A parcel operator builds and repairs the belt transfers in its own sorting halls. It needs a brushless servo motor with its controller built in, because motor cables and control cabinets cause most of its faults. Its fitters swap the whole unit on the line and repair it later at a bench.

The unit bolts to a black aluminium plate, 250 x 250 x 10 mm, with a 70 mm bore for a centring spigot up to 3 mm high and four M6 bolts on a 90 mm circle. The flange is 80 mm square. The belt pulley needs a 19 h6 shaft end reaching 40 mm from the mounting face, a 6 x 6 x 25 mm DIN 6885 key and an M6 centre thread. The supply is 48 V DC and rises to 60 V in braking. Commands come as 0 to 5 V, step and direction, or RS-485. The belts are level, so no holding brake is needed.

The maker machines, winds and assembles. It buys castings, forgings, pressings, extrusions, mouldings, sheet metal, plating and circuit boards from regional suppliers.

| Need | Target or limit |
|---|---|
| Continuous rating | 750 W: 2.39 N m at 3,000 rpm |
| Peak torque | 7.2 N m for 3 s |
| Top speed, light load | 4,000 rpm |
| Belt pull at mid-length of the shaft end | 390 N |
| Thrust toward the motor | 150 N |
| Bearing life at these loads, 3,000 rpm | 15,000 h |
| Room behind the mounting face, without wires | 90 x 90 mm, 145 mm long |
| Mass | 2.5 kg at most |
| Surroundings | dry hall, cardboard dust, air to 40 °C, IP20 |
| Electronics exchange at the bench | hand tools, 15 minutes, winding and rotor untouched |
| Volume | 5,000 a year |
| Cost to make | 220 dollars at most |

The designer's answer:

## What the belt and the plate ask for

The rating fixes the power: 2.39 N m x 314 rad/s = 750 W. Peak torque is three times that, for 3 s. The belt pulls 30 mm ahead of the front bearing's middle, so that bearing carries more than the pull itself. Heat leaves mainly through the flange into the plate, and the air is already at 40 °C.

## Where the controller goes

The body fills the 80 mm flange, so a 90 mm space leaves 5 mm a side. A controller on the side loses at once: its bus capacitors alone are 12.5 mm high. It goes behind the motor, with its boards across the axis. The motor takes 80 mm from flange face to seam, and the cover ends 42 mm further back. The signal plug stands 8 mm above that for the fingers: 130 mm in all.

A gearbox would only add length, since the belt wants motor speed. The shaft is driven directly.

## Getting the torque from a 73 mm stator

The four M6 bolts need recesses along the body's corners. These leave room for a stator of 73 mm, with about 2.2 mm of housing round it at the thinnest place. The rotor is 41.3 mm across and the stack 40 mm long. At the rating the gap carries 2.39 / (2π x 0.0209² x 0.04) = 22 kPa of shear, and 66 kPa at peak.

Ferrite magnets would be cheaper but give about a third of the field. Three times the current means nine times the copper loss, some 500 W. Ten neodymium magnets of 10 g each are worth their price. They are bonded to flats on a laminated core, under a 0.2 mm stainless sleeve cut from stock tube.

There are twelve teeth for ten poles, each with its own coil of 9 turns of 1.6 mm wire. I estimate 0.125 N m per ampere when warm, still to be measured. That gives 20 A rms at the rating, with drag, and 58 A at peak. A phase is four coils of about 0.97 m: 4 x 0.97 x 0.0172 / 2.01 = 0.033 ohms, or 0.047 hot. Copper loss is 3 x 20² x 0.047 = 56 W.

Neighbouring coils end up about 0.3 mm apart. A one-piece stator would need a lane for a winding needle wider than the wire, and would lose most of the second layer. So the lamination die lances the ring into twelve segments and pushes them back flat. The bonded stack is broken apart, each tooth is wound by itself, and the segments close again in their old order.

Each tooth has two PET liners and two moulded PPS end caps. A connection ring, a circuit board with heavy copper, sits on the rear caps and joins the coils in star.

## Holding the stator in hot aluminium

The laminations are 0.08 mm larger than their 73 mm seat and are shrunk in. With tolerances the fit is 0.005 to 0.125 mm. At 100 °C the aluminium grows away by 80 x 9e-6 x 73 = 0.053 mm, so the loosest stack would come free. Retaining compound fills that case, and a 3 mm dowel guides and keys the stack.

## Shaft and bearings

The front bearing carries 390 x 95.5 / 65.5 = 569 N and the rear one 179 N. A 6004 in front also takes the thrust. With both loads its equivalent load is about 620 N. At a catalogue rating of 9.4 kN it lasts (9,400 / 620)³ million turns, or about 19,000 h at 3,000 rpm.

The 6004 is 42 mm across and the stator's bore 42.3 mm. The bearing therefore goes in after the hot housing has cooled, and a repair can change it with the stator in place. A larger bearing would lose both. A bevelled circlip holds its outer ring. The rear 6002 floats against a wave washer of 50 N, with an O-ring that stops its outer ring from creeping.

The C45 shaft is lightly loaded. At the circlip groove, 19 mm across, bending is 390 x 23.4 / 673 = 14 MPa. Under the bearing's middle it is 390 x 30 / 787 = 15 MPa. A notch factor of 4 would make that 60 MPa; C45 endures about 250 MPa in rotating bending. Rubbing bearing seals would add heat, so the bearings have plain shields. A light lip seal at the flange keeps dust out.

## Castings, pressings and the cost limit

At 5,000 a year, milling the housing, cover and rear shield from solid would spend the cost limit on chips. All three are pressure die castings in A380, machined only at seats, faces and holes. The housing needs a slide on each side, because a collar at its rear stands 0.3 mm proud in the recesses, and one drafted core with eight flutes keeps its walls even. The motor uses 570,000 stator and 400,000 rotor laminations a year, which pays for progressive dies. The shaft, brass balance rings and magnet holder are turned.

## Electronics that plug onto the motor

Twelve 100 V transistors, two to a switch, leave margin over the 60 V bus. They press on a ridge inside the cover through a 1 mm silicone pad squeezed to 0.8 mm. The worst one loses an estimated 6 W at a standstill peak. Its pad adds 6 x 0.0008 / (5 x 30e-6) = 32 K. Seven capacitors stand beside the ridge, and the cover's middle is raised to clear them.

No loose wire runs inside. Three 4 mm pins rise from the connection ring through grommets in the shield into sockets on the power board. They enter first and guide the small connectors for the angle sensor and the winding thermistor. The sensor board sits on the shield, facing a magnet on the shaft's tail.

Outside, the supply and a braking resistor use a three-pole push-in terminal, and the signals a nine-pole plug. A fitter disconnects both without opening the cover.

## Building it and opening it again

1. Put the dowel in the housing, heat it, and drop in the wound stator with compound.
2. When cool, fit the front bearing and its circlip through the stator.
3. Guide in the balanced rotor; fit the shaft circlip and the seal from the front.
4. Screw on the shield, then the sensor board.
5. Stick the hot-surface label on the cover, and build the pad, power board, spacers and control board into it.
6. Lay the gasket, push the cover straight on, and fit four M3 x 35 screws. The signal plug and the key come last.

At the bench, those four screws free the cover with both large boards.

## Check against the brief

- **750 W continuous on the plate at 40 °C:** to be tested. I estimate 98 W of loss, a case at 100 °C and a winding at 125 °C.
- **7.2 N m for 3 s:** to be tested. At 29 A/mm² the copper gains about 17 K.
- **4,000 rpm:** to be tested. The line voltage crests at 0.125 / 3 x 419 x √6 = 43 V warm and about 47 V cold, so little is left of 48 V. The drive must weaken the field there, with a current still to be worked out.
- **Belt pull, 390 N:** met, with at most 15 MPa of nominal bending in the shaft, 60 MPa with notches, against about 250 MPa.
- **Thrust, 150 N:** met by the front bearing, good for about 2,500 N, and its circlips, whose shaft groove sees 150 / (π x 19.5 x 0.5) = 5 MPa. Above the washer's 50 N, the shaft moves back by that bearing's own play.
- **15,000 h:** met for fatigue, at about 19,000 h. Grease life at 100 °C is to be tested.
- **Room:** met, 80 x 80 mm and 130 mm long, within 90 x 90 x 145 mm.
- **Mass:** met by estimate, 2.15 kg of the 2.5 kg allowed.
- **IP20:** met: the widest gap, the switch window, is 8 x 4.6 mm, under 12.5 mm. The terminals and the switch window are open, so fine dust can still enter there, and the boards need a coating that isn't specified yet.
- **Mounting and pulley interfaces:** met: 69.98 x 3 mm spigot, four 6.6 mm holes for M6 on a 90 mm circle, 18.99 mm shaft end (19 h6) reaching 40 mm, 6 x 6 x 25 mm key, M6 centre thread.
- **48 to 60 V supply and command inputs:** to be tested.
- **Electronics exchange:** to be tested for time. The sensor's offset must be stored again afterwards.
- **5,000 a year:** to be tested with the suppliers; the castings and pressings suit it.
- **220 dollars:** not costed. Die castings, progressive dies, stock tube and the absence of internal wiring serve it. A priced parts list, with tooling, must settle it before release.

Two weak spots stay open. The housing skin at the recess roots probably yields slightly when the stator is shrunk in. Its stress at the tightest fit must be worked out, and the skin thickened or the stack's tolerance narrowed. The nitrile gasket works near its temperature limit, so it must change to FKM, and the heat run must include it.

The case is too hot to touch at full load, so the cover carries a hot-surface label beside the terminals that the fitter disconnects. Motor and plate hold about 2.7 kJ/K and shed 98 W at 60 K, or 1.6 W/K. Cooling from 100 °C to 48 °C, which a hand can bear, takes 2,700 / 1.6 x ln(60 / 8) = 3,400 s, and somewhat longer in truth, since a cooler case sheds less. The fitters' instructions therefore give 90 minutes to cool, or heat-protective gloves for a quicker swap. The heat run must confirm that time.

One more is graver: a safe emergency stop is missed, because the shaft coasts after it. Before release, the stop must make the drive brake the belt, and a timer outside the drive must then cut the supply, even if the belt still runs. The stop input, the braking torque and the timer's delay have to be worked out from the moving mass of belt and parcels, which the brief doesn't give, and tried on a loaded belt. The model doesn't have this braking stop or the timer.

design.py (build123d, millimetres) builds the pieces and their assembly, and ends with product, the parts list, where each made piece names the folder of its shop programs. Its other words: bodies: what moves as one, the first standing still; joins: how the copies of a body hold; joints: a tree, each at 0 in the pose drawn; flexible: thin and springy; cables: drawn only; order: each copy with the way it comes from, and how far; show: about six seconds of the product at work; stands: false if it is held, hung or bolted down; mounted: what a wall, door or bench holds; in_place: wound, tied or threaded where it sits; yearly: how many are made in a year; spec: the ratings, loads, sizes and flows of such a product; drives: what moves each axis; tools: tool points with their payload; tolerances: datums, sizes and fits that matter, by piece. Part 1 of 2:

FILE: design.py
"""80 mm brushless servo motor with built-in drive: 48 V, 750 W, 2.39 N m at 3,000 rpm.

Motor pieces have z along the shaft, from the flange's face toward the tip.
Drive pieces have z the other way, from the seam toward the rear.
"""
import math

from build123d import *


# Mounting face: 80 mm servo flange, pilot 70 h7, four M6 on a 90 circle
FRAME = 80
HALF = FRAME / 2
FLANGE_T, FLANGE_R, FLANGE_DRAFT, FLANGE_EDGE_R = 9, 4, 0.6, 1
PILOT_D, PILOT_H = 69.98, 3
BOLT_CIRCLE, BOLT_HOLE, BOLT_SINK = 90, 6.6, 7.8
BOLT_AT = BOLT_CIRCLE / 2 / math.sqrt(2)
POCKETS, POCKET_IN, POCKET_OUT, POCKET_ARC, POCKET_R = 5, 20, 31, 58, 3
POCKET_DEPTH = 4
LEAD_IN = 0.5

# Body: a square with a recess along each corner
SEAM = 80
BAND, EDGE_R, RECESS_R, RECESS_DRAFT = 25, 2, 7, 2
RUN_OUT = [(FLANGE_T - 1.5, 5), (12, 4.7), (19, 2.3), (22, EDGE_R)]  # depth, radius of the band's edges
COLLAR_L, COLLAR_STEP = 4.5, 0.3

# Stator of 12 segments, each wound by itself; the stack is built to its height, within half a sheet
SLOTS, STATOR_D, STATOR_BORE, SHRINK_FIT, STATOR_BAND = 12, 73, 42.3, 0.08, 0.045  # the band is plus or minus on the stack's outside
SHEET, SHEETS, STACK_AT = 0.35, 114, 26
STACK = SHEET * SHEETS
STACK_END = STACK_AT + STACK
TOOTH_W, TIP_BACK, YOKE_FLAT, SLOT_MOUTH, SLOT_R = 6, 22, 32, 3, 0.4
TONGUE_AT, TONGUE, JOINT_TIE, LANCE = 34.6, 0.6, 0.4, 0.02  # the joint between two segments
DOWEL_D, DOWEL_L, DOWEL_HOLE, DOWEL_NOTCH = 3, 20, 3.05, 3.15  # guides the stack into the housing and keys it there
DOWEL_DEPTH, DOWEL_R, DOWEL_ANGLE = 24.3, 37.2, 22
LINER, LINER_PLAY, LINER_R, LINER_FLAP = 0.25, 0.03, 0.25, 5.5  # the flaps end so far from the tooth's middle
LINED = LINER + LINER_PLAY
SADDLE_H, SADDLE_R, CAP_DRAFT, LEG_T, LEG_L, LEG_OUT = 1.65, 1.6, 1, 0.85, 3, 4.3
CAP_IN, FOOT_H, CHEEK_H, CAP_WALL_T, CAP_WALL_W, CAP_WALL_H = 21.7, 0.9, 4.5, 1.1, 10, 7.2
WIRE, WIRE_PITCH, INNER_TURNS, OUTER_TURNS = 1.6, 1.71, 5, 4  # bare, and over its enamel
TAIL_LEAN, TAIL_KINKS, CROSS_LEVEL = 0.7, (1, 2.7), 1.8  # the second layer passes the first tail, and crosses the step between the layers
BOARD_T = 1.6
RING_IN, RING_OUT, TAIL_OUT = 21.5, 34, 0.8
PHASE_R, PHASE_ANGLES, PHASE_PIN_D, PHASE_PIN_L, PHASE_TAIL, PHASE_TIP = 29, (246, 270, 294), 4, 26, 2.1, 1.5
PROBE_ANGLE, PROBE_R, PROBE_PITCH, PROBE_DROP, PROBE_HOLE = 105, 30.5, 2, 6.5, 0.7
PAIR_ANGLE, PAIR_R, PAIR_PITCH, PAIR_PIN, PAIR_L, PAIR_SOCKET_H = 120, 27.5, 2.54, 0.7, 17.3, 5  # the thermistor's header

# Bearings: a 6004 locates, and goes in and out through the stator's bore; a 6002 floats
FRONT_BEARING, REAR_BEARING = (20, 42, 12), (15, 32, 9)
FRONT_BEARING_AT, REAR_BEARING_AT = 4, 71
FRONT_BEARING_END = FRONT_BEARING_AT + FRONT_BEARING[2]
REAR_BEARING_END = REAR_BEARING_AT + REAR_BEARING[2]
FRONT_SEAT_D = FRONT_BEARING[1] - 0.02  # N7, with retaining compound, so that the ring stays fast in warm aluminium
BORE_CLIP_T, BORE_CLIP_D, BORE_CLIP_BEVEL, BORE_CLIP_GROOVE, BORE_CLIP_UNDER = 1.75, 44.5, 15, 45, 0.2  # its bevel wedges the end play out
SHAFT_CLIP_T, SHAFT_CLIP_SLOT, SHAFT_CLIP_GROOVE = 1.2, 1.3, 19  # DIN 471 20
WAVE_OD, WAVE_ID, WAVE_T, WAVE_H, WAVE_PRESS = 31.6, 26.4, 0.4, 1.6, 0.2
CORD, CORD_GROOVE_D, CORD_GROOVE_W = 1.5, 34.4, 2  # an O-ring keeps the floating ring from creeping
SEAL_D, SEAL_W, SEAL_SINK = 30, 5, 32  # lip seal 20 x 30 x 5 without a spring, type VB
SEAL_SEAT, SEAL_STOP_D, RELIEF_D, RELIEF = 5.2, 28.6, 38, 0.7

# Inside of the front housing, a pressure die casting: one core runs from the seam to the front wall
WELL_D, WELL_DRAFT, WELL_FLOOR, WELL_R = 72.8, 0.8, 3.5, 1  # as cast, at the seam
FLUTE_AT, FLUTE_R, FLUTE_BLEND = (29.4, 19.7), 3.5, 1  # a flute cores out each of the eight lobes, beside its screw
HUB_D, HUB_END, HUB_DRAFT = 50, 19.5, 2.5
RIB_T, RIB_END = 2.5, 17  # a rib runs from the hub toward each bolt
SPIGOT_D, SPIGOT_L = 73.5, 4
COVER_SCREW, SHIELD_SCREW = (36.5, 21.5), (35.1, -17.6)  # one of four, in the drive's frame
M3, M3_PITCH, M3_CLEAR, M3_DRILL, M3_TAP_DEPTH, M3_DRILL_DEPTH = 3, 0.5, 3.4, 2.5, 10.5, 13
M25, M25_PITCH, M25_DRILL, M25_TAP_DEPTH, M25_DRILL_DEPTH, EAR_HOLE = 2.5, 0.45, 2.05, 6.5, 8.5, 2.9  # the shield's screws

# Shaft end: 19 h6 with a DIN 6885 key and an M6 centre hole
SHAFT_D, SHAFT_OUT, SHAFT_CHAMFER = 18.99, 40, 1
LAND_D, LAND_OUT = 19.98, 5
SEAT_FIT = 0.01  # k5
CENTRE_M, CENTRE_SINK = 6, 8.8
CENTRE_DRILL, CENTRE_TAP_DEPTH, CENTRE_DEPTH = 5, 12, 16
KEY_W, KEY_L, KEY_DEPTH, KEY_AT, KEY_FIT = 6, 25, 3.5, 23.5, 0.03  # P9
GROOVE_W, GROOVE_FLOOR, TAB_W, TAB_TIP = 5, 9.8, 4.9, 10  # a tab of each rotor lamination lies in a groove of the shaft
ABUTMENT_D, CORE_SEAT_D, CORE_FIT, TAIL_SHOULDER_D, TAIL_END = 26, 22, 0.04, 19.5, 80.5

# Rotor, 10 poles; its stack is built to its height, within half a sheet, and the magnets are shorter than the shortest stack
CORE_SHEET, CORE_SHEETS, MAGNET_L = 0.5, 80, 39.5
CORE_L = CORE_SHEET * CORE_SHEETS
POLES, SLEEVE_T, SLEEVE_LAP, GLUE = 10, 0.2, 2, 0.03
CORE_FLAT, MAGNET_W, CORE_RIB_H = 16.9, 10.2, 0.7
SLEEVE_D = (1 + 5 / 8) * IN  # stock tube, which leaves an air gap of 0.5
ROTOR_D = SLEEVE_D - 2 * SLEEVE_T - 2 * GLUE
BALANCE_T, BALANCE_BORE, RING_EDGE = 3, 21.98, 0.3
HOLDER_D, HOLDER_H, STEM_D, STEM_L, STEM_HOLE_L = 9, 4, 5, 5, 7
SENSOR_MAGNET_D, SENSOR_MAGNET_T, HOLDER_POCKET_D = 6, 2.5, 6.05

# Rear shield
WEB_T, RIM_IN, RIM_PILOT_D, EAR_T, EAR_R, EAR_L, SHIELD_DRAFT = 2.5, 34.3, 73.1, 3, 2.5, 2.8, 3
REAR_HUB_D, FLOOR_T, FLOOR_HOLE = 40, 2.3, 12
SHIELD_RIBS, SHIELD_RIB_ANGLE, SHIELD_RIB_T, SHIELD_R = 5, 90, 2, 0.8
SENSOR_AT, SENSOR_D, REGISTER_PLAY, REGISTER_WALL = 7, 32, 0.25, 2.2
SENSOR_SCREW_R, SENSOR_BOSS_D, SENSOR_SCREW_ANGLE, M25_CLEAR = 12, 5.4, 0, 2.7
GROMMET_HOLE, GROMMET_D, GROMMET_LIP, PAIR_HOLE = 6, 9, 1.5, 7

# Drive cover; its gasket keeps dust and oil out of the seam, while the terminals are open (IP20)
GASKET_T, GASKET_GAP, GASKET_SET_BACK = 0.5, 0.4, 0.1
STOP_R, STOP_PLAY = 2.5, 0.3  # a pad round each screw bears on the housing and sets the gasket's squeeze
SHOULDER, CROWN, SCREW_SEAT, COVER_EDGE_R = 35.5, 42, 26, 0.7
NOTCH_R, SEAT_EDGE_R, CROWN_X, CROWN_TOP = 3.2, 0.3, 32.3, 29
CROWN_FLAT, CROWN_FALL = (26, 31), 3.2  # its face falls away toward the sides and the bottom
BAY_X, BAY_Y, WING_TIP = 25.5, (-21, 18.6), (30.5, -23.7)
COVER_DRAFT, STEP_DRAFT, ROOT_R, CROWN_BLEND = 0.7, 3, 0.5, 1.5
WALL, END_WALL, ROOM_DRAFT, SCREW_BOSS_R = 2, 2.2, 1.3, 4.5
POWER_AT, POST_AT, POST_D, POST_TAP_DEPTH, POST_DRILL_DEPTH = 24.5, (20.5, 23.5), 6.4, 6, 8.5
POSTS = [(x * POST_AT[0], y * POST_AT[1]) for x, y in ((1, 1), (-1, 1), (-1, -1), (1, -1))]
RIDGE_L, RIDGE_W, FET_Y = 38, 17, -6.5
FET_W, FET_L, FET_H, PAD_T, PAD_GAP = 5, 6, 0.7, 1, 0.8
BRIDGE_PITCH, FET_PITCH, FET_ROWS = 12.4, 6.5, 9  # two transistors side by side make a switch
PAD_L, PAD_W, PAD_R = 37.5, 16, 1
RIDGE_AT = POWER_AT + FET_H + PAD_GAP
WINDOW_PLAY, WINDOW_DRAFT, PIPE_GRIP, PLUG_GRIP = 0.5, 3, 0.09, 0.04
SWITCH_AT, SWITCH_WINDOW, LAMPS_AT, PIPE_D = (0, 32.6), (8, 4.6), [(-11, 32.8), (11, 32.8)], 3
LABEL_SIDE, LABEL_T, LABEL_AT = 25, 0.2, (0, 3.5)  # the hot-surface label, on the crown's flat above the cored ridge

# Boards and what stands on them
SPACER_L, SPACER_AF, SPACER_STUD, BOARD_HOLE = 8, 5.5, 6, 3.2
CONTROL_AT = POWER_AT - BOARD_T - SPACER_L
BOARD_CORNER = [(36.5, 15.5), (30.5, 15.5), (30.5, 19.5), (21, 29), (21, 36.5)]  # a quarter of the outline
BOARD_R, PIN_OUT, PIN_PLAY = 1, 3.2, 0.3
POWER_TERMINAL = dict(at=(28.3, -5.7), poles=3, pitch=7.62, length=25.8, width=15.4, high=16.2, gap=2.4, pin=1.2, rows=(0.7, 5.3))
TERMINAL_BASE, TERMINAL_PANEL, TERMINAL_LUG = 12.6, 0.3, (3, 1.2)
SIGNAL_TERMINAL = dict(at=(-31.5, 2), poles=9, pitch=3.5, length=32.9, width=7.4, high=25.5, gap=0.6, pin=0.8, rows=(0,))
HEADER_H = 9.2  # the signal plug stands 8 above the crown, for the fingers
PHASE_SOCKET_D, PHASE_SOCKET_L, PHASE_SOCKET_TAIL, PHASE_PASSAGE = 6, 10, 3, 8
STACK_PLUG_AT, STACK_PINS, STACK_PITCH, STACK_BAR, STACK_SOCKET_H, STACK_PIN = (-24.2, 0), 15, 2, 1.5, 6.35, 0.5
CAN_D, CAN_H, CAN_PITCH, CAN_PIN = 10, 12.5, 5, 0.6
CAN_SPACING, CAN_ROWS = 10.6, ((10.8, 4), (20.5, 3))  # y and count
CANS_AT = [((k - (count - 1) / 2) * CAN_SPACING, y, 180 * row) for row, (y, count) in enumerate(CAN_ROWS) for k in range(count)]  # x, y, turn
FETS_AT = [(k * BRIDGE_PITCH + side * FET_PITCH / 2, FET_Y + row * FET_ROWS / 2) for k in (-1, 0, 1) for row in (1, -1) for side in (-1, 1)]
LINK_AT, LINK_BODY, LINK_TONGUE, LINK_PITCH, LINK_ROWS = (-10.5, 0), (4.4, 9), (1.6, 6.4), 1.27, 5.2  # the sensor board's connector
LINK_BASE_H, LINK_PLUG_H, LINK_SOCKET_H = 1.1, 3.9, 3

UP = (Align.CENTER, Align.CENTER, Align.MIN)
DOWN = (Align.CENTER, Align.CENTER, Align.MAX)


def tan(angle):
    return math.tan(math.radians(angle))


def turned(point, angle):
    c, s = math.cos(math.radians(angle)), math.sin(math.radians(angle))
    return (point[0] * c - point[1] * s, point[0] * s + point[1] * c, *point[2:])


def around(points, count=4):
    """The points, repeated evenly about the axis."""
    return [turned(p, 360 * k / count) for k in range(count) for p in points]


def rounded_path(corners, closed=True):
    """Lines and arcs through corners (x, y, z, radius)."""
    points, edges, spans = [Vector(c[:3]) for c in corners], [], []
    for k, here in enumerate(points):
        radius = corners[k][3]
        if not radius:
            spans.append((here, None, here))
            continue
        back, on = (points[k - 1] - here).normalized(), (points[(k + 1) % len(points)] - here).normalized()
        half = math.radians(back.get_angle(on)) / 2
        reach = radius / math.tan(half)
        spans.append((here + back * reach, here + (back + on).normalized() * (radius / math.sin(half) - radius), here + on * reach))
    for k, (start, middle, end) in enumerate(spans):
        if middle is not None:
            edges.append(Edge.make_three_point_arc(start, middle, end))
        if closed or k < len(spans) - 1:
            edges.append(Edge.make_line(end, spans[(k + 1) % len(spans)][0]))
    return Wire(edges)


def outline(corners, z=0):
    """A flat face at height z through corners (x, y, radius), counter-clockwise."""
    return Face(rounded_path([(x, y, z, r) for x, y, r in corners]))


def half_section(points):
    """A face through points (radius, z) or (radius, z, fillet), to be revolved about z."""
    return Face(rounded_path([(r, 0, z, sum(fillet_r)) for r, z, *fillet_r in points]))


def tapped_hole(major, drill, tap_depth, depth, sink):
    """Half section of a blind tapped hole that runs down from z = 0."""
    return half_section([(0, 0), (sink / 2, 0), (major / 2, (major - sink) / 2), (major / 2, -tap_depth), (drill / 2, -tap_depth),
                         (drill / 2, -depth), (0, -depth - drill / 2 / tan(70))])


def body_corners(grow=0, edge_r=EDGE_R, proud=0):
    """The body's cross-section, larger all round by grow; proud fills the recesses only."""
    half, band = HALF + grow, BAND + grow + proud
    root = band + (half - band) * tan(RECESS_DRAFT)
    return around([(half, band, edge_r + grow), (root, root, RECESS_R - grow - proud), (band, half, edge_r + grow)])


def housing_outside(flange_face=0, rear_face=-SEAM):
    """Flange, barrel and collar as one solid."""
    with BuildPart() as outside:
        with BuildSketch(Plane.XY.offset(flange_face)):
            RectangleRounded(FRAME, FRAME, FLANGE_R)
        extrude(amount=-FLANGE_T - 0.15 - flange_face)
        fillet(outside.edges().group_by(Axis.Z)[0], FLANGE_EDGE_R)
        back = [(HALF + 1, flange_face), *[(half, (half - BOLT_AT) * tan(FLANGE_DRAFT) - FLANGE_T) for half in (HALF + 1, BAND - 5)]]
        loft([outline(around([(half, half, 0)]), z) for half, z in back], ruled=True, mode=Mode.INTERSECT)  # its back leans for the slides
        loft([outline(body_corners(edge_r=r), -depth) for depth, r in RUN_OUT], ruled=True)
        extrude(outline(body_corners(), -RUN_OUT[-1][0]), amount=RUN_OUT[-1][0] - SEAM + COLLAR_L + COLLAR_STEP)
        loft([outline(body_corners(), -SEAM + COLLAR_L + COLLAR_STEP), outline(body_corners(proud=COLLAR_STEP), -SEAM + COLLAR_L)], ruled=True)
        extrude(outline(body_corners(proud=COLLAR_STEP), -SEAM + COLLAR_L), amount=rear_face + SEAM - COLLAR_L)
    return outside.part


def pilot_pockets():
    with BuildPart() as pockets:
        with BuildSketch(Plane.XY.offset(PILOT_H)) as pocket:
            Circle(POCKET_OUT)
            Circle(POCKET_IN, mode=Mode.SUBTRACT)
            Polygon((0, 0), turned((FRAME, 0), 180 - POCKET_ARC / 2), turned((FRAME, 0), 180 + POCKET_ARC / 2), align=None, mode=Mode.INTERSECT)
            fillet(pocket.vertices(), POCKET_R)
        one = extrude(amount=-POCKET_DEPTH, taper=5, mode=Mode.PRIVATE)
        one = one.fillet(0.8, one.edges().group_by(Axis.Z)[0])
        with PolarLocations(0, POCKETS):
            add(one)
    return pockets.part


def housing_well(stock=0):
    """The cored room: a fluted bore, and the ring round the bearing hub, parted by four ribs; stock stands on the seam face."""
    hub, (x, y) = HUB_D / 2, FLUTE_AT
    with BuildPart() as well:
        with BuildSketch(Plane.XY.offset(-SEAM)) as mouth:
            Circle(WELL_D / 2)
            with Locations(*around([(x, y), (x, -y)])):
                Circle(FLUTE_R)
            fillet(mouth.vertices(), FLUTE_BLEND)
        extrude(amount=SEAM - WELL_FLOOR, taper=WELL_DRAFT)
        with Locations((0, 0, -HUB_END)):
            Cone(hub, hub + (HUB_END - WELL_FLOOR) * tan(HUB_DRAFT), HUB_END - WELL_FLOOR, align=UP, mode=Mode.SUBTRACT)
        with BuildSketch(Plane.XY.offset(-RIB_END)):
            with PolarLocations((hub + WELL_D / 2) / 2, 4, 45):
                Rectangle(WELL_D / 2 - hub + 2, RIB_T)
        extrude(amount=RIB_END - WELL_FLOOR + 1, taper=-HUB_DRAFT, mode=Mode.SUBTRACT)
        fillet(well.edges().filter_by_position(Axis.Z, 1 - RIB_END, 0), WELL_R)
        if stock:
            extrude(mouth.sketch, amount=-stock)
    return well.part


def housing_screws(screw):
    """The four places of a cover or shield screw, seen in the motor's frame."""
    return [(-x, y) for x, y in around([screw])]


def dowel_place():
    """In the drive's frame."""
    return turned((DOWEL_R, 0), DOWEL_ANGLE)


def clip_groove():
    """Radius and z round the bevelled circlip's groove, which begins under the bearing."""
    seat, floor, front, rear = FRONT_SEAT_D / 2, BORE_CLIP_GROOVE / 2, BORE_CLIP_UNDER - FRONT_BEARING_END, -FRONT_BEARING_END - BORE_CLIP_T
    return [(seat, front), (floor, front), (floor, rear + (floor - seat) * tan(BORE_CLIP_BEVEL)), (seat, rear)]


def make_front_housing():
    pilot, seal, seat, stator, spigot = PILOT_D / 2, SEAL_D / 2, FRONT_SEAT_D / 2, STATOR_D / 2, SPIGOT_D / 2
    with BuildPart() as housing:
        add(housing_outside())
        Cylinder(pilot, PILOT_H, align=UP)
        chamfer(housing.edges().group_by(Axis.Z)[-1], LEAD_IN)
        add(pilot_pockets(), mode=Mode.SUBTRACT)
        add(housing_well(), mode=Mode.SUBTRACT)
        revolve(half_section([
            (0, PILOT_H), (SEAL_SINK / 2, PILOT_H), (seal, PILOT_H - 1), (seal, PILOT_H - SEAL_SEAT),  # seal seat
            (SEAL_STOP_D / 2, PILOT_H - SEAL_SEAT), (SEAL_STOP_D / 2, RELIEF - FRONT_BEARING_AT),
            (RELIEF_D / 2, RELIEF - FRONT_BEARING_AT), (RELIEF_D / 2, -FRONT_BEARING_AT),  # the shoulder bears on the outer ring only
            (seat, -FRONT_BEARING_AT), *clip_groove(), (seat, LEAD_IN - HUB_END), (seat + LEAD_IN, -HUB_END), (seat + LEAD_IN, -STACK_AT),
            (stator, -STACK_AT), (stator, -STACK_END - 0.5), (spigot, -STACK_END - 1.5),  # stator seat
            (spigot, LEAD_IN - SEAM), (spigot + LEAD_IN, -SEAM), (0, -SEAM)]), Axis.Z, mode=Mode.SUBTRACT)
        with PolarLocations(BOLT_CIRCLE / 2, 4, 45):
            CounterSinkHole(BOLT_HOLE / 2, BOLT_SINK / 2, FLANGE_T + 1, 90)
        for screw, section in ((COVER_SCREW, tapped_hole(M3, M3_DRILL, M3_TAP_DEPTH, M3_DRILL_DEPTH, M3_CLEAR)),
                               (SHIELD_SCREW, tapped_hole(M25, M25_DRILL, M25_TAP_DEPTH, M25_DRILL_DEPTH, EAR_HOLE))):
            hole = revolve(section, Axis.Z, mode=Mode.PRIVATE)
            with Locations(*[Location((x, y, -SEAM), (180, 0, 0)) for x, y in housing_screws(screw)]):
                add(hole, mode=Mode.SUBTRACT)
        with Locations((-dowel_place()[0], dowel_place()[1], -SEAM)):
            Cylinder(DOWEL_HOLE / 2, DOWEL_DEPTH, align=UP, mode=Mode.SUBTRACT)
    return housing.part


def crown(inset=0):
    """The raised middle of the cover, with a bay for a terminal on each side; inset gives the room under it."""
    x, bay, (low, high), top, bottom = CROWN_X, BAY_X - inset, BAY_Y, CROWN_TOP - inset, -HALF - 2
    if inset:
        corners = [(bay, bottom, 1), (bay, top, 5), (-bay, top, 5), (-bay, bottom, 1)]
    else:
        corners = [(WING_TIP[0], bottom, 1), (*WING_TIP, 1), (bay, low, 2), (bay, high, 1), (x, high, 1), (x, top, 1),
                   (-WING_TIP[0], top, 1), (-WING_TIP[0], -WING_TIP[1], 1), (-bay, -low, 2), (-bay, -high, 1), (-x, -high, 1), (-x, bottom, 1)]
    with BuildPart() as block:
        extrude(outline(corners, SHOULDER - inset - 1), amount=CROWN - SHOULDER + 1, taper=STEP_DRAFT)
        if not inset:
            fillet(block.edges().group_by(Axis.Z)[-1], ROOT_R)
        levels = [(*[flat + k * (HALF - flat) for flat in CROWN_FLAT], CROWN - k * CROWN_FALL) for k in (-1, 4)]
        loft([outline([(w, -h, 0), (w, h, 0), (-w, h, 0), (-w, -h, 0)], z - inset) for w, h, z in levels], ruled=True, mode=Mode.INTERSECT)
        if inset:
            fillet(block.edges().filter_by(lambda edge: edge.bounding_box().min.Z > SHOULDER - inset), ROOT_R)
    return block.part


def screw_corner(radius):
    """The corner round one cover screw, running out past the body."""
    x, y = COVER_SCREW[0] - radius, COVER_SCREW[1] - radius
    return [(x, y, radius), (HALF + 5, y, 0), (HALF + 5, HALF - 8, 0), (x, HALF - 8, 0)]


def mouth_corners():
    """The inside of the cover's rim, with a boss at each screw."""
    half, band, x, y = HALF - WALL, BAND - WALL, COVER_SCREW[0] - SCREW_BOSS_R, COVER_SCREW[1] - SCREW_BOSS_R
    return around([(half, y, 1.2), (x, y, SCREW_BOSS_R), (x, band - 0.2, 1.5), (band + 0.5, band + 3, RECESS_R + WALL), (band, half, 1.8)])


def cover_outside(rim=GASKET_GAP):
    with BuildPart() as outside:
        whole = extrude(outline(body_corners(), GASKET_GAP), amount=CROWN - GASKET_GAP, taper=COVER_DRAFT, mode=Mode.PRIVATE)
        add(whole)
        split(bisect_by=Plane.XY.offset(SHOULDER), keep=Keep.BOTTOM)
        fillet(outside.edges().group_by(Axis.Z)[-1], COVER_EDGE_R)
        add(crown() & whole)
        for y, z in ((CROWN_TOP, SHOULDER), (-HALF, CROWN - CROWN_FALL)):  # the crown's root and its foot
            fillet(outside.edges().sort_by_distance((0, y, z))[0], CROWN_BLEND)
        notch = extrude(outline(screw_corner(NOTCH_R), SCREW_SEAT), amount=CROWN - SCREW_SEAT + 1, taper=-1.5, mode=Mode.PRIVATE)
        with PolarLocations(0, 4):
            add(notch, mode=Mode.SUBTRACT)
        with BuildSketch(Plane.XY.offset(CROWN)):  # cores out the heat ridge
            with Locations((0, FET_Y)):
                RectangleRounded(RIDGE_L - 2 * END_WALL + 1, RIDGE_W - 2 * END_WALL + 1, 2)
        extrude(amount=RIDGE_AT + 3 - CROWN, taper=STEP_DRAFT, mode=Mode.SUBTRACT)
        fillet(outside.edges(Select.LAST).group_by(Axis.Z)[0], ROOT_R)
        fillet(outside.edges().filter_by(Plane.XY).filter_by_position(Axis.Z, SCREW_SEAT - 0.01, SCREW_SEAT + 0.01), SEAT_EDGE_R)
        if rim < GASKET_GAP:  # stock on the rim
            extrude(outline(body_corners(), GASKET_GAP), amount=rim - GASKET_GAP, taper=-STEP_DRAFT)
    return outside.part


def cover_room(rim=GASKET_GAP, stock=0):
    """The room for the boards; stock stands on the heat ridge."""
    with BuildPart() as room:
        whole = extrude(outline(mouth_corners(), GASKET_GAP), amount=CROWN - END_WALL - GASKET_GAP, taper=ROOM_DRAFT, mode=Mode.PRIVATE)
        add(whole)
        split(bisect_by=Plane.XY.offset(SHOULDER - END_WALL), keep=Keep.BOTTOM)
        fillet(room.edges().group_by(Axis.Z)[-1], ROOT_R)
        add(crown(END_WALL) & whole)
        if rim < GASKET_GAP:
            extrude(outline(mouth_corners(), GASKET_GAP), amount=rim - GASKET_GAP)
        with BuildSketch(Plane.XY.offset(POWER_AT)):  # posts for the power board, tied to the wall
            with Locations(*[Location(at, 45 + 90 * k) * Pos(POST_D / 2, 0) for k, at in enumerate(POSTS)]):
                SlotCenterToCenter(POST_D, POST_D)
        extrude(amount=CROWN - POWER_AT, taper=-2.5, mode=Mode.SUBTRACT)
        with BuildSketch(Plane.XY.offset(RIDGE_AT - stock)):  # heat ridge over the transistors
            with Locations((0, FET_Y)):
                RectangleRounded(RIDGE_L, RIDGE_W, 2)
        extrude(amount=CROWN - RIDGE_AT, taper=-STEP_DRAFT, mode=Mode.SUBTRACT)
        fillet(room.edges(Select.LAST).group_by(Axis.Z)[-1], ROOT_R)
    return room.part


def lug_place():
    """The lug on the power terminal's upper end, from the terminal's middle."""
    return (POWER_TERMINAL["width"] / 2 - TERMINAL_LUG[0], POWER_TERMINAL["length"] / 2)


def cover_windows():
    """The power terminal's window also takes the side of the crown."""
    with BuildPart() as windows:
        with BuildSketch(Plane.XY.offset(SHOULDER)):
            with Locations(SIGNAL_TERMINAL["at"]):
                RectangleRounded(SIGNAL_TERMINAL["width"] + 2 * WINDOW_PLAY, SIGNAL_TERMINAL["length"] + 2 * WINDOW_PLAY, 0.8)
            with Locations(SWITCH_AT):
                RectangleRounded(*SWITCH_WINDOW, 0.8)
            with Locations(Pos(POWER_TERMINAL["at"]) * Pos(lug_place())):
                RectangleRounded(TERMINAL_LUG[0] + 2 * WINDOW_PLAY, 2 * TERMINAL_LUG[1] + 2 * WINDOW_PLAY, 0.8)
        extrude(amount=-END_WALL, taper=-WINDOW_DRAFT)
        with BuildSketch(Plane.XY.offset(CROWN)):
            with Locations(POWER_TERMINAL["at"]):
                RectangleRounded(POWER_TERMINAL["width"] + WINDOW_PLAY, POWER_TERMINAL["length"] + WINDOW_PLAY, 0.5)
        extrude(amount=SHOULDER - END_WALL - CROWN, taper=-WINDOW_DRAFT)
    return windows.part


def make_drive_cover():
    with BuildPart() as cover:
        add(cover_outside())
        add(cover_room(), mode=Mode.SUBTRACT)
        add(cover_windows(), mode=Mode.SUBTRACT)
        with BuildSketch():
            with PolarLocations(0, 4):
                add(outline(screw_corner(STOP_R)))
            add(outline(body_corners()), mode=Mode.INTERSECT)
        extrude(amount=GASKET_GAP)
        with Locations(*around([COVER_SCREW])):
            Cylinder(M3_CLEAR / 2, SCREW_SEAT, align=UP, mode=Mode.SUBTRACT)
        with Locations(*[(x, y, SHOULDER) for x, y in LAMPS_AT]):
            Hole(PIPE_D / 2, END_WALL + 0.1)
        hole = revolve(tapped_hole(M3, M3_DRILL, POST_TAP_DEPTH, POST_DRILL_DEPTH, M3_CLEAR), Axis.Z, mode=Mode.PRIVATE)
        with Locations(*[Location((x, y, POWER_AT), (180, 0, 0)) for x, y in POSTS]):
            add(hole, mode=Mode.SUBTRACT)
    return cover.part


def shaft_profile():
    """Radius and z along the shaft, from its tip to its tail."""
    end, land, groove, seat = SHAFT_D / 2, LAND_D / 2, SHAFT_CLIP_GROOVE / 2, (FRONT_BEARING[0] + SEAT_FIT) / 2
    abutment, core, tail = ABUTMENT_D / 2, (CORE_SEAT_D + CORE_FIT) / 2, (REAR_BEARING[0] + SEAT_FIT) / 2
    core_from, core_to = BALANCE_T - STACK_AT, 1 - REAR_BEARING_AT  # the seat runs 1 past the rear balance ring
    return [(end - SHAFT_CHAMFER, SHAFT_OUT), (end, SHAFT_OUT - SHAFT_CHAMFER), (end, LAND_OUT + 0.4), (land, LAND_OUT - 0.4),
            (land, SHAFT_CLIP_SLOT - FRONT_BEARING_AT), (groove, SHAFT_CLIP_SLOT - FRONT_BEARING_AT), (groove, -FRONT_BEARING_AT),
            (seat, -FRONT_BEARING_AT), (seat, -FRONT_BEARING_END), (abutment - 0.3, -FRONT_BEARING_END), (abutment, -FRONT_BEARING_END - 0.3),
            (abutment, core_from + 0.3), (abutment - 0.3, core_from), (core, core_from), (core, core_to),
            (TAIL_SHOULDER_D / 2, -REAR_BEARING_AT), (tail, -REAR_BEARING_AT), (tail, LEAD_IN - TAIL_END), (tail - LEAD_IN, -TAIL_END)]


def make_shaft():
    with BuildPart() as shaft:
        revolve(half_section([(0, SHAFT_OUT), *shaft_profile(), (0, -TAIL_END)]), Axis.Z)
        centre = revolve(tapped_hole(CENTRE_M, CENTRE_DRILL, CENTRE_TAP_DEPTH, CENTRE_DEPTH, CENTRE_SINK), Axis.Z, mode=Mode.PRIVATE)
        with Locations((0, 0, SHAFT_OUT)):
            add(centre, mode=Mode.SUBTRACT)
        revolve(half_section([(0, -TAIL_END), (STEM_D / 2 + LEAD_IN, -TAIL_END), (STEM_D / 2, LEAD_IN - TAIL_END), (STEM_D / 2, STEM_HOLE_L - TAIL_END),
                              (0, STEM_HOLE_L + STEM_D / 2 / tan(70) - TAIL_END)]), Axis.Z, mode=Mode.SUBTRACT)
        with BuildSketch(Plane.YZ.offset(SHAFT_D / 2 - KEY_DEPTH)):
            with Locations((0, KEY_AT)):
                SlotOverall(KEY_L + KEY_FIT, KEY_W - KEY_FIT, rotation=90)
        extrude(amount=KEY_W, mode=Mode.SUBTRACT)
        with BuildSketch(Plane.YZ.offset(GROOVE_FLOOR)):
            with Locations((0, -(STACK_AT + REAR_BEARING_AT) / 2)):
                SlotCenterToCenter(REAR_BEARING_AT - STACK_AT, GROOVE_W, rotation=90)
        extrude(amount=GROOVE_W, mode=Mode.SUBTRACT)
    return shaft.part


def slot_corners():
    """One slot, between the tooth on +x and the next; its mouth runs into the bore."""
    pitch, side, mouth = 360 / SLOTS, TOOTH_W / 2, SLOT_MOUTH / 2
    lip = (TIP_BACK, TIP_BACK * tan(pitch / 2) - mouth / math.cos(math.radians(pitch / 2)))
    half = [(*turned((STATOR_BORE / 2 - 1.5, -mouth), pitch / 2), 0), (*lip, 0.25), (TIP_BACK, side, SLOT_R), (YOKE_FLAT, side, SLOT_R)]
    other = [(*turned((x, -y), pitch), r) for x, y, r in reversed(half)]
    return [*half, (YOKE_FLAT, YOKE_FLAT * tan(pitch / 2), 5), *other]


def joint_line(aside=0):
    """The lanced joint behind one slot, with its tongue; it stops at a tie on the rim."""
    line = [(YOKE_FLAT, 0), (TONGUE_AT - TONGUE, 0), (TONGUE_AT, TONGUE), (TONGUE_AT + TONGUE, 0), (STATOR_D / 2 - JOINT_TIE, 0)]
    return [turned((x, y + aside), 180 / SLOTS) for x, y in line]


def make_stator_lamination():
    """Twelve segments, which hang together at their ties until the stack is bonded.

    The stack is then broken at the ties, each tooth is wound on a spindle, and the segments are closed again in their old order.
    """
    with BuildPart() as lamination:
        with BuildSketch():
            Circle((STATOR_D + SHRINK_FIT) / 2)
            Circle(STATOR_BORE / 2, mode=Mode.SUBTRACT)
            with PolarLocations(0, SLOTS):
                add(outline(slot_corners()), mode=Mode.SUBTRACT)
                Polygon(*joint_line(), *reversed(joint_line(LANCE)), align=None, mode=Mode.SUBTRACT)
            with Locations(dowel_place()):
                Circle(DOWEL_NOTCH / 2, mode=Mode.SUBTRACT)
        extrude(amount=SHEET)
    return lamination.part


def liner_corners(inset, radius, flap=LINER_FLAP):
    """One face of the liner, inset from the steel."""
    return [(TIP_BACK + inset, flap, 0), (TIP_BACK + inset, TOOTH_W / 2 + inset, radius),
            (YOKE_FLAT - inset, TOOTH_W / 2 + inset, radius), (YOKE_FLAT - inset, flap, 0)]


def make_slot_liner():
    """It covers one flank of a tooth, the back of its shoe and the yoke, and fits either way round; two inner flaps all but close the slot's mouth."""
    with BuildPart() as liner:
        extrude(outline([*liner_corners(LINER_PLAY, LINER_R + LINER), *reversed(liner_corners(LINED, LINER_R))]), amount=STACK / 2, both=True)
    return liner.part


def make_insulator():
    """The cap on one end of a tooth: a saddle for the coil's head between a cheek and a wall, and two legs that straddle the tooth."""
    side, leg, wall = TOOTH_W / 2 + LINED, TIP_BACK + LINED, YOKE_FLAT - LINED
    cheek, from_x = leg + LEG_T - CAP_IN, (Align.MIN, Align.CENTER)
    with BuildPart() as insulator:
        with Locations((leg, 0, 0)):
            Box(wall - leg + CAP_WALL_T / 2, 2 * side, SADDLE_H, align=(*from_x, Align.MIN))
        fillet(insulator.edges().filter_by(Axis.X).group_by(Axis.Z)[-1], SADDLE_R)
        for x, thick, wide, high in ((CAP_IN, cheek, 2 * LEG_OUT, FOOT_H), (CAP_IN, cheek, TOOTH_W, CHEEK_H), (wall, CAP_WALL_T, CAP_WALL_W, CAP_WALL_H)):
            with BuildSketch():
                with Locations((x, 0)):
                    Rectangle(thick, wide, align=from_x)
            extrude(amount=high, taper=CAP_DRAFT)
        with BuildSketch():
            with Locations(*[(leg, way * (side + LEG_OUT) / 2) for way in (-1, 1)]):
                RectangleRounded(LEG_T, LEG_OUT - side, LINER_R, align=from_x)
        extrude(amount=-LEG_L, taper=CAP_DRAFT / 2)
    return insulator.part


def coil_corners():
    """The wire's way round the tooth on +x, from its first tail to its last; the stack lies below z = 0."""
    last, half, nest = INNER_TURNS - 1, WIRE_PITCH / 2, WIRE_PITCH * math.cos(math.radians(30))

    def corner(layer, place, side, end, level=0):
        head = SADDLE_H + half + max(layer, level) * WIRE_PITCH
        return (YOKE_FLAT - LINED - half - (last - place) * WIRE_PITCH, side * (TOOTH_W / 2 + LINED + half + layer * nest),
                head if end > 0 else -STACK - head, SADDLE_R + half + layer * nest)

    tail, (x, y, _, bend) = CAP_WALL_H + BOARD_T + TAIL_OUT, corner(0, 0, 1, 1)
    corners = [(x - TAIL_LEAN, y, tail, 0), (x - TAIL_LEAN, y, TAIL_KINKS[1], bend), (x, y, TAIL_KINKS[0], bend), corner(0, 0, 1, -1)]
    for place in range(last):  # outward, on the liner
        corners += [corner(0, place, -1, -1), corner(0, place, -1, 1), corner(0, place + 1, 1, 1), corner(0, place + 1, 1, -1)]
    corners += [corner(0, last, -1, -1), corner(0, last, -1, 1, level=1)]
    for k in range(OUTER_TURNS):  # and back, in the grooves of the first layer
        place = last - k - 0.5
        corners += [corner(1, place, 1, 1, CROSS_LEVEL * (k % 2)), corner(1, place, 1, -1), corner(1, place, -1, -1), corner(1, place, -1, 1, CROSS_LEVEL * (1 - k % 2))]
    return [*corners[:-1], (*corners[-1][:2], tail, 0)]


def make_coil():
    way = rounded_path(coil_corners(), closed=False)
    with BuildPart() as coil:
        with BuildSketch(Plane(coil_corners()[0][:3])):
            Circle(WIRE / 2)
        sweep(path=way, clean=False)
    return coil.part


def coil_tails():
    """Where the first and the last tail of each coil come through the ring."""
    ends = [coil_corners()[k][:2] for k in (0, -1)]
    return [[turned(end, 360 * k / SLOTS) for end in ends] for k in range(SLOTS)]


def probe_legs():
    """The thermistor stands between two coil heads."""
    return [turned((PROBE_R + side * PROBE_PITCH / 2, 0), PROBE_ANGLE) for side in (-1, 1)]


def pair_pins():
    return [turned((PAIR_R + side * PAIR_PITCH / 2, 0), PAIR_ANGLE) for side in (-1, 1)]


def phase_pins():
    return [turned((PHASE_R, 0), angle) for angle in PHASE_ANGLES]


def ring_face():
    return Face(Wire.make_circle(RING_OUT), [Wire.make_circle(RING_IN)])


def make_connection_ring():
    return make_board(ring_face(), [
        (WIRE + PIN_PLAY, [end for ends in coil_tails() for end in ends]), (PHASE_TAIL + PIN_PLAY, phase_pins()),
        (PROBE_HOLE, probe_legs()), (PAIR_PIN + PIN_PLAY, pair_pins())])


def rotor_corners():
    """A flat for each magnet, and a rib between two magnets."""
    side = MAGNET_W / 2 + 0.05
    return around([(CORE_FLAT + CORE_RIB_H, -side, 0.2), (CORE_FLAT, -side, 0), (CORE_FLAT, side, 0), (CORE_FLAT + CORE_RIB_H, side, 0.2)], POLES)


def make_rotor_lamination():
    with BuildPart() as lamination:
        with BuildSketch():
            add(outline(rotor_corners()))
            Circle(CORE_SEAT_D / 2, mode=Mode.SUBTRACT)
            with Locations((-TAB_TIP - 1, 0)):
                Rectangle(2, TAB_W)
        extrude(amount=CORE_SHEET)
    return lamination.part


def make_magnet():
    with BuildPart() as magnet:
        with BuildSketch():
            with Locations((CORE_FLAT + GLUE, 0)):
                Rectangle(ROTOR_D, MAGNET_W, align=(Align.MIN, Align.CENTER))
            Circle(ROTOR_D / 2, mode=Mode.INTERSECT)
        extrude(amount=MAGNET_L)
        chamfer(magnet.edges().filter_by(Axis.Z), 0.2)
    return magnet.part


def make_magnet_sleeve():
    with BuildPart() as sleeve:
        with BuildSketch():
            Circle(SLEEVE_D / 2)
            Circle(SLEEVE_D / 2 - SLEEVE_T, mode=Mode.SUBTRACT)
        extrude(amount=CORE_L + 2 * SLEEVE_LAP)
    return sleeve.part


def make_balance_ring():
    with BuildPart() as ring:
        with BuildSketch():
            Circle(ROTOR_D / 2)
            Circle(BALANCE_BORE / 2, mode=Mode.SUBTRACT)
        extrude(amount=BALANCE_T)
        chamfer(ring.edges().filter_by(GeomType.CIRCLE), RING_EDGE)
    return ring.part


def holder_profile():
    stem, head = STEM_D / 2 - GLUE / 2, HOLDER_D / 2
    return [(stem - RING_EDGE, -STEM_L), (stem, RING_EDGE - STEM_L), (stem, 0), (head, 0), (head, HOLDER_H - RING_EDGE), (head - RING_EDGE, HOLDER_H)]


def make_magnet_holder():
    pocket, floor = HOLDER_POCKET_D / 2, HOLDER_H - SENSOR_MAGNET_T
    with BuildPart() as holder:
        revolve(half_section([(0, -STEM_L), *holder_profile(), (pocket + RING_EDGE, HOLDER_H), (pocket, HOLDER_H - RING_EDGE * tan(30)),
                              (pocket, floor), (0, floor)]), Axis.Z)
    return holder.part


HUB_FRONT = REAR_BEARING_AT - SEAM
SEAT_FLOOR = REAR_BEARING_END + WAVE_H - SEAM
HUB_BACK = SEAT_FLOOR + FLOOR_T
REGISTER_TOP = SENSOR_AT + BOARD_T
SHIELD_SPIGOT_D = SPIGOT_D - 0.04
REAR_SEAT_D = REAR_BEARING[1] + 0.02  # G7: the outer ring slides
CORD_AT = HUB_FRONT + REAR_BEARING[2] / 2


def sensor_screws():
    return around([turned((SENSOR_SCREW_R, 0), SENSOR_SCREW_ANGLE)], 3)


def shield_casting(stock=0):
    """The shield without its drilled holes; with stock, as it leaves the die."""
    lean, spigot, seat, hub = tan(SHIELD_DRAFT), SHIELD_SPIGOT_D / 2, REAR_SEAT_D / 2, REAR_HUB_D / 2
    register, top, front = (SENSOR_D + REGISTER_PLAY) / 2, REGISTER_TOP, HUB_FRONT - stock
    if stock:
        rim = [(spigot + stock + 0.15, 0), (spigot + stock, -SPIGOT_L)]
        bore = [(seat - 0.3, front), (seat - 0.7, SEAT_FLOOR - stock)]
    else:
        rim = [(spigot, 0), (spigot, LEAD_IN - SPIGOT_L), (spigot - LEAD_IN, -SPIGOT_L)]
        bore = [(seat + LEAD_IN, front), (seat, front + LEAD_IN), (seat, SEAT_FLOOR)]
    with BuildPart() as shield:
        revolve(half_section([
            *bore, (FLOOR_HOLE / 2 + FLOOR_T * lean, SEAT_FLOOR - stock), (FLOOR_HOLE / 2, HUB_BACK),
            (register - 0.8, HUB_BACK, SHIELD_R), (register - 0.6, SENSOR_AT + stock), (register - stock, SENSOR_AT + stock),
            (register - stock, top), (register + REGISTER_WALL, top),
            (register + REGISTER_WALL + (top - HUB_BACK) * lean, HUB_BACK, SHIELD_R), (hub - 0.3, HUB_BACK), (hub, 0, SHIELD_R), (RIM_IN, 0, SHIELD_R),
            (RIM_IN + EAR_T * lean, EAR_T), (RIM_PILOT_D / 2 - EAR_T * lean, EAR_T), (RIM_PILOT_D / 2, 0), *rim,
            (RIM_IN + 0.1, -SPIGOT_L), (RIM_IN, -WEB_T, SHIELD_R), (hub, -WEB_T, SHIELD_R), (hub - 0.3, front)]), Axis.Z)
        with BuildSketch() as ears:
            reach, angle = math.hypot(*SHIELD_SCREW), math.degrees(math.atan2(SHIELD_SCREW[1], SHIELD_SCREW[0]))
            with PolarLocations(reach - EAR_L / 2, 4, angle):
                SlotCenterToCenter(EAR_L, 2 * EAR_R)
        extrude(amount=EAR_T, taper=SHIELD_DRAFT / 2)
        if stock:
            extrude(ears.sketch, amount=-stock)
        with BuildSketch():
            with PolarLocations((hub + RIM_IN) / 2, SHIELD_RIBS, SHIELD_RIB_ANGLE):
                Rectangle(RIM_IN - hub + 2, SHIELD_RIB_T)
        extrude(amount=EAR_T - 0.3, taper=SHIELD_DRAFT)
        with BuildSketch(Plane.XY.offset(HUB_BACK)):  # bosses for the sensor board
            with PolarLocations(SENSOR_SCREW_R + 1.25, 3, SENSOR_SCREW_ANGLE):
                SlotCenterToCenter(2.5, SENSOR_BOSS_D)
        extrude(amount=SENSOR_AT + stock - HUB_BACK, taper=SHIELD_DRAFT)
        with BuildSketch():
            with Locations(*phase_pins()):
                Circle(GROMMET_HOLE / 2)
            with Locations(turned((PAIR_R, 0), PAIR_ANGLE)):
                Circle(PAIR_HOLE / 2)
        extrude(amount=-WEB_T, taper=-SHIELD_DRAFT, mode=Mode.SUBTRACT)
    return shield.part


def make_rear_shield():
    with BuildPart() as shield:
        add(shield_casting())
        with Locations((0, 0, CORD_AT)):
            Cylinder(CORD_GROOVE_D / 2, CORD_GROOVE_W, mode=Mode.SUBTRACT)
        with Locations(*around([(*SHIELD_SCREW, EAR_T)])):
            Hole(EAR_HOLE / 2, EAR_T)
        with Locations(*[(x, y, SENSOR_AT) for x, y in sensor_screws()]):
            Hole(M25 / 2, SENSOR_AT - SEAT_FLOOR)
    return shield.part


def gasket_corners():
    """The body's outline, passing inside the stop pads and so inside the screws."""
    (half, band, _), *recess = body_corners(-GASKET_SET_BACK)[:3]
    x, y, radius = screw_corner(STOP_R + STOP_PLAY)[0]
    return around([(half, y, 0.5), (x, y, radius), (x, band + (half - x) * tan(RECESS_DRAFT), 0.5), *recess])


def make_seam_gasket():
    with BuildPart() as gasket:
        with BuildSketch():
            add(outline(gasket_corners()))
            add(outline(mouth_corners()), mode=Mode.SUBTRACT)
        extrude(amount=GASKET_T)
    return gasket.part


def make_thermal_pad():
    with BuildPart() as pad:
        with BuildSketch():
            RectangleRounded(PAD_L, PAD_W, PAD_R)
        extrude(amount=PAD_T)
    return pad.part


def board_face():
    return outline([(x, y, BOARD_R) for x, y in around(BOARD_CORNER)])


def terminal_pins(terminal):
    """The solder pins of each pole."""
    return [[(terminal["at"][0] + x, terminal["at"][1] + y) for x in terminal["rows"]] for y in pole_places(terminal)]


def link_lands():
    """The solder lands of the sensor board's connector, the same on both boards."""
    return [(LINK_AT[0] + row * LINK_ROWS / 2, LINK_AT[1] + (k - 1.5) * LINK_PITCH) for row in (-1, 1) for k in range(4)]


def stack_pins(at=(0, 0)):
    return [(at[0] + row * STACK_PITCH / 2, at[1] + (k - (STACK_PINS - 1) / 2) * STACK_PITCH) for k in range(STACK_PINS) for row in (-1, 1)]

def can_pins(at=(0, 0, 0)):
    """Plus and minus."""
    return [(at[0], at[1] + turned((0, side * CAN_PITCH / 2), at[2])[1]) for side in (-1, 1)]


def make_board(face, holes):
    with BuildPart() as board:
        with BuildSketch():
            add(face)
            for d, places in holes:
                with Locations(*places):
                    Circle(d / 2, mode=Mode.SUBTRACT)
        extrude(amount=BOARD_T)
    return board.part


def make_power_board():
    terminals = [(t["pin"] + PIN_PLAY, [pin for pole in terminal_pins(t) for pin in pole]) for t in (POWER_TERMINAL, SIGNAL_TERMINAL)]
    return make_board(board_face(), [
        (BOARD_HOLE, POSTS), *terminals, (PHASE_SOCKET_TAIL + PIN_PLAY, phase_pins()),
        (STACK_PIN + PIN_PLAY, stack_pins(STACK_PLUG_AT)), (CAN_PIN + PIN_PLAY, [pin for at in CANS_AT for pin in can_pins(at)])])


def make_control_board():
    return make_board(board_face(), [
        (BOARD_HOLE, POSTS), (PHASE_PASSAGE, phase_pins()), (STACK_PIN + PIN_PLAY, stack_pins(STACK_PLUG_AT)), (PAIR_PIN + PIN_PLAY, pair_pins())])


def sensor_face():
    return Face(Wire.make_circle(SENSOR_D / 2))


def make_sensor_board():
    return make_board(sensor_face(), [(M25_CLEAR, sensor_screws())])


# Bought pieces

def make_ring(bore, outside, width, edge=0.3):
    with BuildPart() as ring:
        with BuildSketch():
            Circle(outside / 2)
            if bore:
                Circle(bore / 2, mode=Mode.SUBTRACT)
        extrude(amount=width)
        chamfer(ring.edges().filter_by(GeomType.CIRCLE), edge)
    return ring.part


def ball_track(size, play=0):
    bore, outside, width = size
    return Solid.make_torus((bore + outside) / 4, 0.145 * (outside - bore) + play, Plane.XY.offset(width / 2))


def make_bearing_inner(size):
    bore, outside, width = size
    with BuildPart() as inner:
        add(make_ring(bore, bore + 0.32 * (outside - bore), width))
        add(ball_track(size, 0.01), mode=Mode.SUBTRACT)
    return inner.part


def make_bearing_outer(size):
    bore, outside, width = size
    with BuildPart() as outer:
        add(make_ring(bore + 0.32 * (outside - bore) + 0.6, outside, width))
        with Locations((0, 0, 0), (0, 0, width)):
            Cylinder((outside - 0.28 * (outside - bore)) / 2, 0.6, mode=Mode.SUBTRACT)
        add(ball_track(size))
    return outer.part


def make_bore_circlip():
    outer, lug, width, hole, gap = BORE_CLIP_D / 2, 5.9, 4.1, 2.5, 7.3
    reach, across = outer - lug + hole, gap / 2 + hole
    turn = math.asin(across / reach)
    with BuildPart() as ring:
        with BuildSketch() as flat:
            Circle(outer + width)
            with Locations((0, -0.2 * width)):
                Circle(outer - 0.8 * width, mode=Mode.SUBTRACT)
            with Locations(Location((0, 0, 0), (0, 0, math.degrees(turn)))):
                with Locations((-gap / 4, -outer)):
                    Rectangle(2 * hole + gap / 2, 2 * lug)
            mirror(about=Plane.YZ)
            Circle(outer, mode=Mode.INTERSECT)
            Rectangle(gap, 2 * outer, align=(Align.CENTER, Align.MAX), mode=Mode.SUBTRACT)
            fillet(flat.vertices(), 0.2 * width)
            with Locations(*[(side * across, -reach * math.cos(turn)) for side in (-1, 1)]):
                Circle(hole / 2, mode=Mode.SUBTRACT)
        extrude(amount=BORE_CLIP_T)
        seat = FRONT_SEAT_D / 2
        revolve(half_section([(seat, 0), (outer + 1, 0), (outer + 1, (outer + 1 - seat) * tan(BORE_CLIP_BEVEL))]), Axis.Z, mode=Mode.SUBTRACT)
    return ring.part


def make_shaft_circlip():
    inner, lug, width, hole, gap = SHAFT_CLIP_GROOVE / 2, 4, 2.6, 2, 3.6
    across = (gap + lug) / 2
    with BuildPart() as ring:
        with BuildSketch() as flat:
            with Locations((0, 0.2 * width)):
                Circle(inner + 0.8 * width)
            with Locations((-across, -0.6 * inner), (across, -0.6 * inner)):
                Rectangle(lug, inner + lug, align=(Align.CENTER, Align.MAX))
            Circle(inner + lug, mode=Mode.INTERSECT)
            Circle(inner, mode=Mode.SUBTRACT)
            Rectangle(gap, inner + 2 * lug, align=(Align.CENTER, Align.MAX), mode=Mode.SUBTRACT)
            fillet(flat.vertices(), 0.15 * width)
            down = math.sqrt((inner + lug - hole) ** 2 - across**2)
            with Locations((-across, -down), (across, -down)):
                Circle(hole / 2, mode=Mode.SUBTRACT)
        extrude(amount=SHAFT_CLIP_T)
    return ring.part


def make_wave_washer():
    wave = (WAVE_H + WAVE_PRESS - WAVE_T) / 2
    rims = [Edge.make_spline([(*turned((d / 2, 0), a), wave + wave * math.cos(math.radians(3 * a))) for a in range(0, 360, 10)], periodic=True)
            for d in (WAVE_ID, WAVE_OD)]
    with BuildPart() as washer:
        extrude(Face.make_surface_from_curves(*rims), amount=WAVE_T, dir=(0, 0, 1))
    return washer.part


def make_o_ring():
    with BuildPart() as ring:
        Torus((REAR_BEARING[1] + CORD) / 2, CORD / 2)
    return ring.part


def make_seal_case():
    """The steel cup of the lip seal; its air side is at z = 0."""
    out, hole = SEAL_D / 2, LAND_D / 2 + 1.6
    with BuildPart() as case:
        revolve(half_section([(hole, 0), (hole + 0.9, 0), (hole + 1.2, -0.3), (out - 1.2, -0.3), (out - 0.9, 0), (out - 0.3, 0), (out, -0.3), (out, 0.3 - SEAL_W),
                              (out - 0.3, -SEAL_W), (out - 0.6, -SEAL_W), (out - 0.6, -0.8), (hole, -0.8)]), Axis.Z)
    return case.part


def make_seal_lip():
    shaft, hole, out = LAND_D / 2, LAND_D / 2 + 1.6, SEAL_D / 2 - 0.6
    with BuildPart() as lip:
        revolve(half_section([(shaft + 0.8, -0.2), (hole, -0.2), (hole, -0.8), (out, -0.8), (out, -1.4), (hole + 0.4, -1.4), (hole + 0.2, -2.6), (hole + 0.8, -3.2),
                              (hole + 0.6, -4.4), (shaft + 0.9, -4.6), (shaft, -3.7), (shaft, -3.4), (shaft + 0.8, -1.6)]), Axis.Z)
    return lip.part


def make_key():
    with BuildPart() as key:
        with BuildSketch():
            SlotOverall(KEY_L, KEY_W)
        extrude(amount=KEY_W)
        chamfer(key.edges().group_by(Axis.Z)[0] + key.edges().group_by(Axis.Z)[-1], 0.3)
    return key.part


def make_grommet():
    with BuildPart() as grommet:
        with Locations((0, 0, GROMMET_LIP / 2), (0, 0, -WEB_T - GROMMET_LIP / 2)):
            Cylinder(GROMMET_D / 2, GROMMET_LIP)
        fillet(grommet.edges().filter_by(GeomType.CIRCLE), 0.4 * GROMMET_LIP)
        Cylinder(GROMMET_HOLE / 2, WEB_T, align=DOWN)
        Hole(PHASE_PIN_D / 2)
    return grommet.part


def make_thermistor():
    """A bead on two legs; the ring's underside is z = 0."""
    with BuildPart() as thermistor:
        with Locations((0, 0, -PROBE_DROP)):
            Box(PROBE_PITCH + 1, 1.6, 2, align=UP)
        fillet(thermistor.edges(), 0.5)
        with Locations(*[(side * PROBE_PITCH / 2, 0, 1 - PROBE_DROP) for side in (-1, 1)]):
            Cylinder(0.2, PROBE_DROP + BOARD_T, align=UP)
    return thermistor.part


def make_spacer():
    with BuildPart() as spacer:
        Cylinder(0.59 * SPACER_AF, SPACER_L, align=UP)
        chamfer(spacer.edges().filter_by(GeomType.CIRCLE), 0.08 * SPACER_AF)
        with BuildSketch():
            RegularPolygon(SPACER_AF / 2, 6, major_radius=False, rotation=30)
        extrude(amount=SPACER_L, mode=Mode.INTERSECT)
        with Locations((0, 0, SPACER_L)):
            Cylinder(M3 / 2, SPACER_STUD, align=DOWN, mode=Mode.SUBTRACT)
        Cylinder(M3 / 2 - 0.65 * M3_PITCH, 1.5 * M3_PITCH, align=DOWN)  # undercut
        with Locations((0, 0, -1.5 * M3_PITCH)):
            Cylinder(M3 / 2, SPACER_STUD - 1.5 * M3_PITCH, align=DOWN)
        chamfer(spacer.edges().group_by(Axis.Z)[0], 0.6 * M3_PITCH)
    return spacer.part


def make_transistor():
    with BuildPart() as transistor:
        Box(FET_W, FET_L, FET_H, align=UP)
    return transistor.part


def make_capacitor():
    with BuildPart() as can:
        Cylinder(CAN_D / 2, CAN_H, align=UP)
        fillet(can.edges().filter_by(GeomType.CIRCLE), 0.6)
        with Locations(*can_pins()):
            Cylinder(CAN_PIN / 2, PIN_OUT, align=DOWN)
    return can.part


def make_stack_header():
    """It hangs from the power board, whose underside is z = 0."""
    with BuildPart() as header:
        Box(2 * STACK_PITCH, STACK_PINS * STACK_PITCH, STACK_BAR, align=DOWN)
        with Locations(*[(x, y, PIN_OUT - 0.5) for x, y in stack_pins()]):
            Cylinder(STACK_PIN / 2, PIN_OUT + STACK_BAR + 3.5, align=DOWN)
    return header.part


def make_stack_socket():
    with BuildPart() as socket:
        Box(2 * STACK_PITCH, STACK_PINS * STACK_PITCH, STACK_SOCKET_H, align=UP)
        with Locations(*stack_pins()):
            Cylinder(STACK_PIN / 2, PIN_OUT - 0.5, align=DOWN)
        with Locations(*[(x, y, STACK_SOCKET_H) for x, y in stack_pins()]):
            Hole(STACK_PIN / 2, 4.5)
    return socket.part


def make_phase_pin():
    """It stands on the connection ring, whose top is z = 0."""
    with BuildPart() as pin:
        Cylinder(PHASE_PIN_D / 2, PHASE_PIN_L, align=UP)
        fillet(pin.edges().group_by(Axis.Z)[-1], PHASE_TIP)
        Cylinder(PHASE_TAIL / 2, BOARD_T + 0.4, align=DOWN)
    return pin.part


def make_phase_socket():
    with BuildPart() as socket:
        Cylinder(PHASE_SOCKET_D / 2, PHASE_SOCKET_L, align=DOWN)
        Cylinder(PHASE_SOCKET_TAIL / 2, BOARD_T + 1, align=UP)
        with Locations(Location((0, 0, -PHASE_SOCKET_L), (180, 0, 0))):
            CounterSinkHole(PHASE_PIN_D / 2, PHASE_SOCKET_D / 2 - 0.3, PHASE_SOCKET_L - 1, 90)
    return socket.part


def make_thermistor_header():
    """Two long pins in two bars; it stands on the connection ring."""
    with BuildPart() as header:
        with Locations((0, 0, 0), (0, 0, PAIR_L - PAIR_SOCKET_H - PAIR_PITCH)):
            Box(2 * PAIR_PITCH, PAIR_PITCH, PAIR_PITCH, align=UP)
        with Locations(*[(side * PAIR_PITCH / 2, 0, PAIR_L) for side in (-1, 1)]):
            Cylinder(PAIR_PIN / 2, PAIR_L + BOARD_T + 0.4, align=DOWN)
        chamfer(header.edges().group_by(Axis.Z)[-1], 0.2)
    return header.part


def make_thermistor_socket():
    """It hangs from the control board, whose underside is z = 0."""
    with BuildPart() as socket:
        Box(2 * PAIR_PITCH, PAIR_PITCH, PAIR_SOCKET_H, align=DOWN)
        with GridLocations(PAIR_PITCH, 0, 2, 1):
            Cylinder(PAIR_PIN / 2, PIN_OUT - 0.5, align=UP)
        with Locations(*[Location((side * PAIR_PITCH / 2, 0, -PAIR_SOCKET_H), (180, 0, 0)) for side in (-1, 1)]):
            CounterSinkHole(PAIR_PIN / 2, 1, PAIR_SOCKET_H - 0.5, 90)
    return socket.part


def make_light_pipe():
    with BuildPart() as pipe:
        Cylinder(PIPE_D / 2 + 0.4, 1, align=UP)
        fillet(pipe.edges().group_by(Axis.Z)[-1], 0.9)
        Cylinder((PIPE_D + PIPE_GRIP) / 2, SHOULDER - POWER_AT - 1.5, align=DOWN)
    return pipe.part
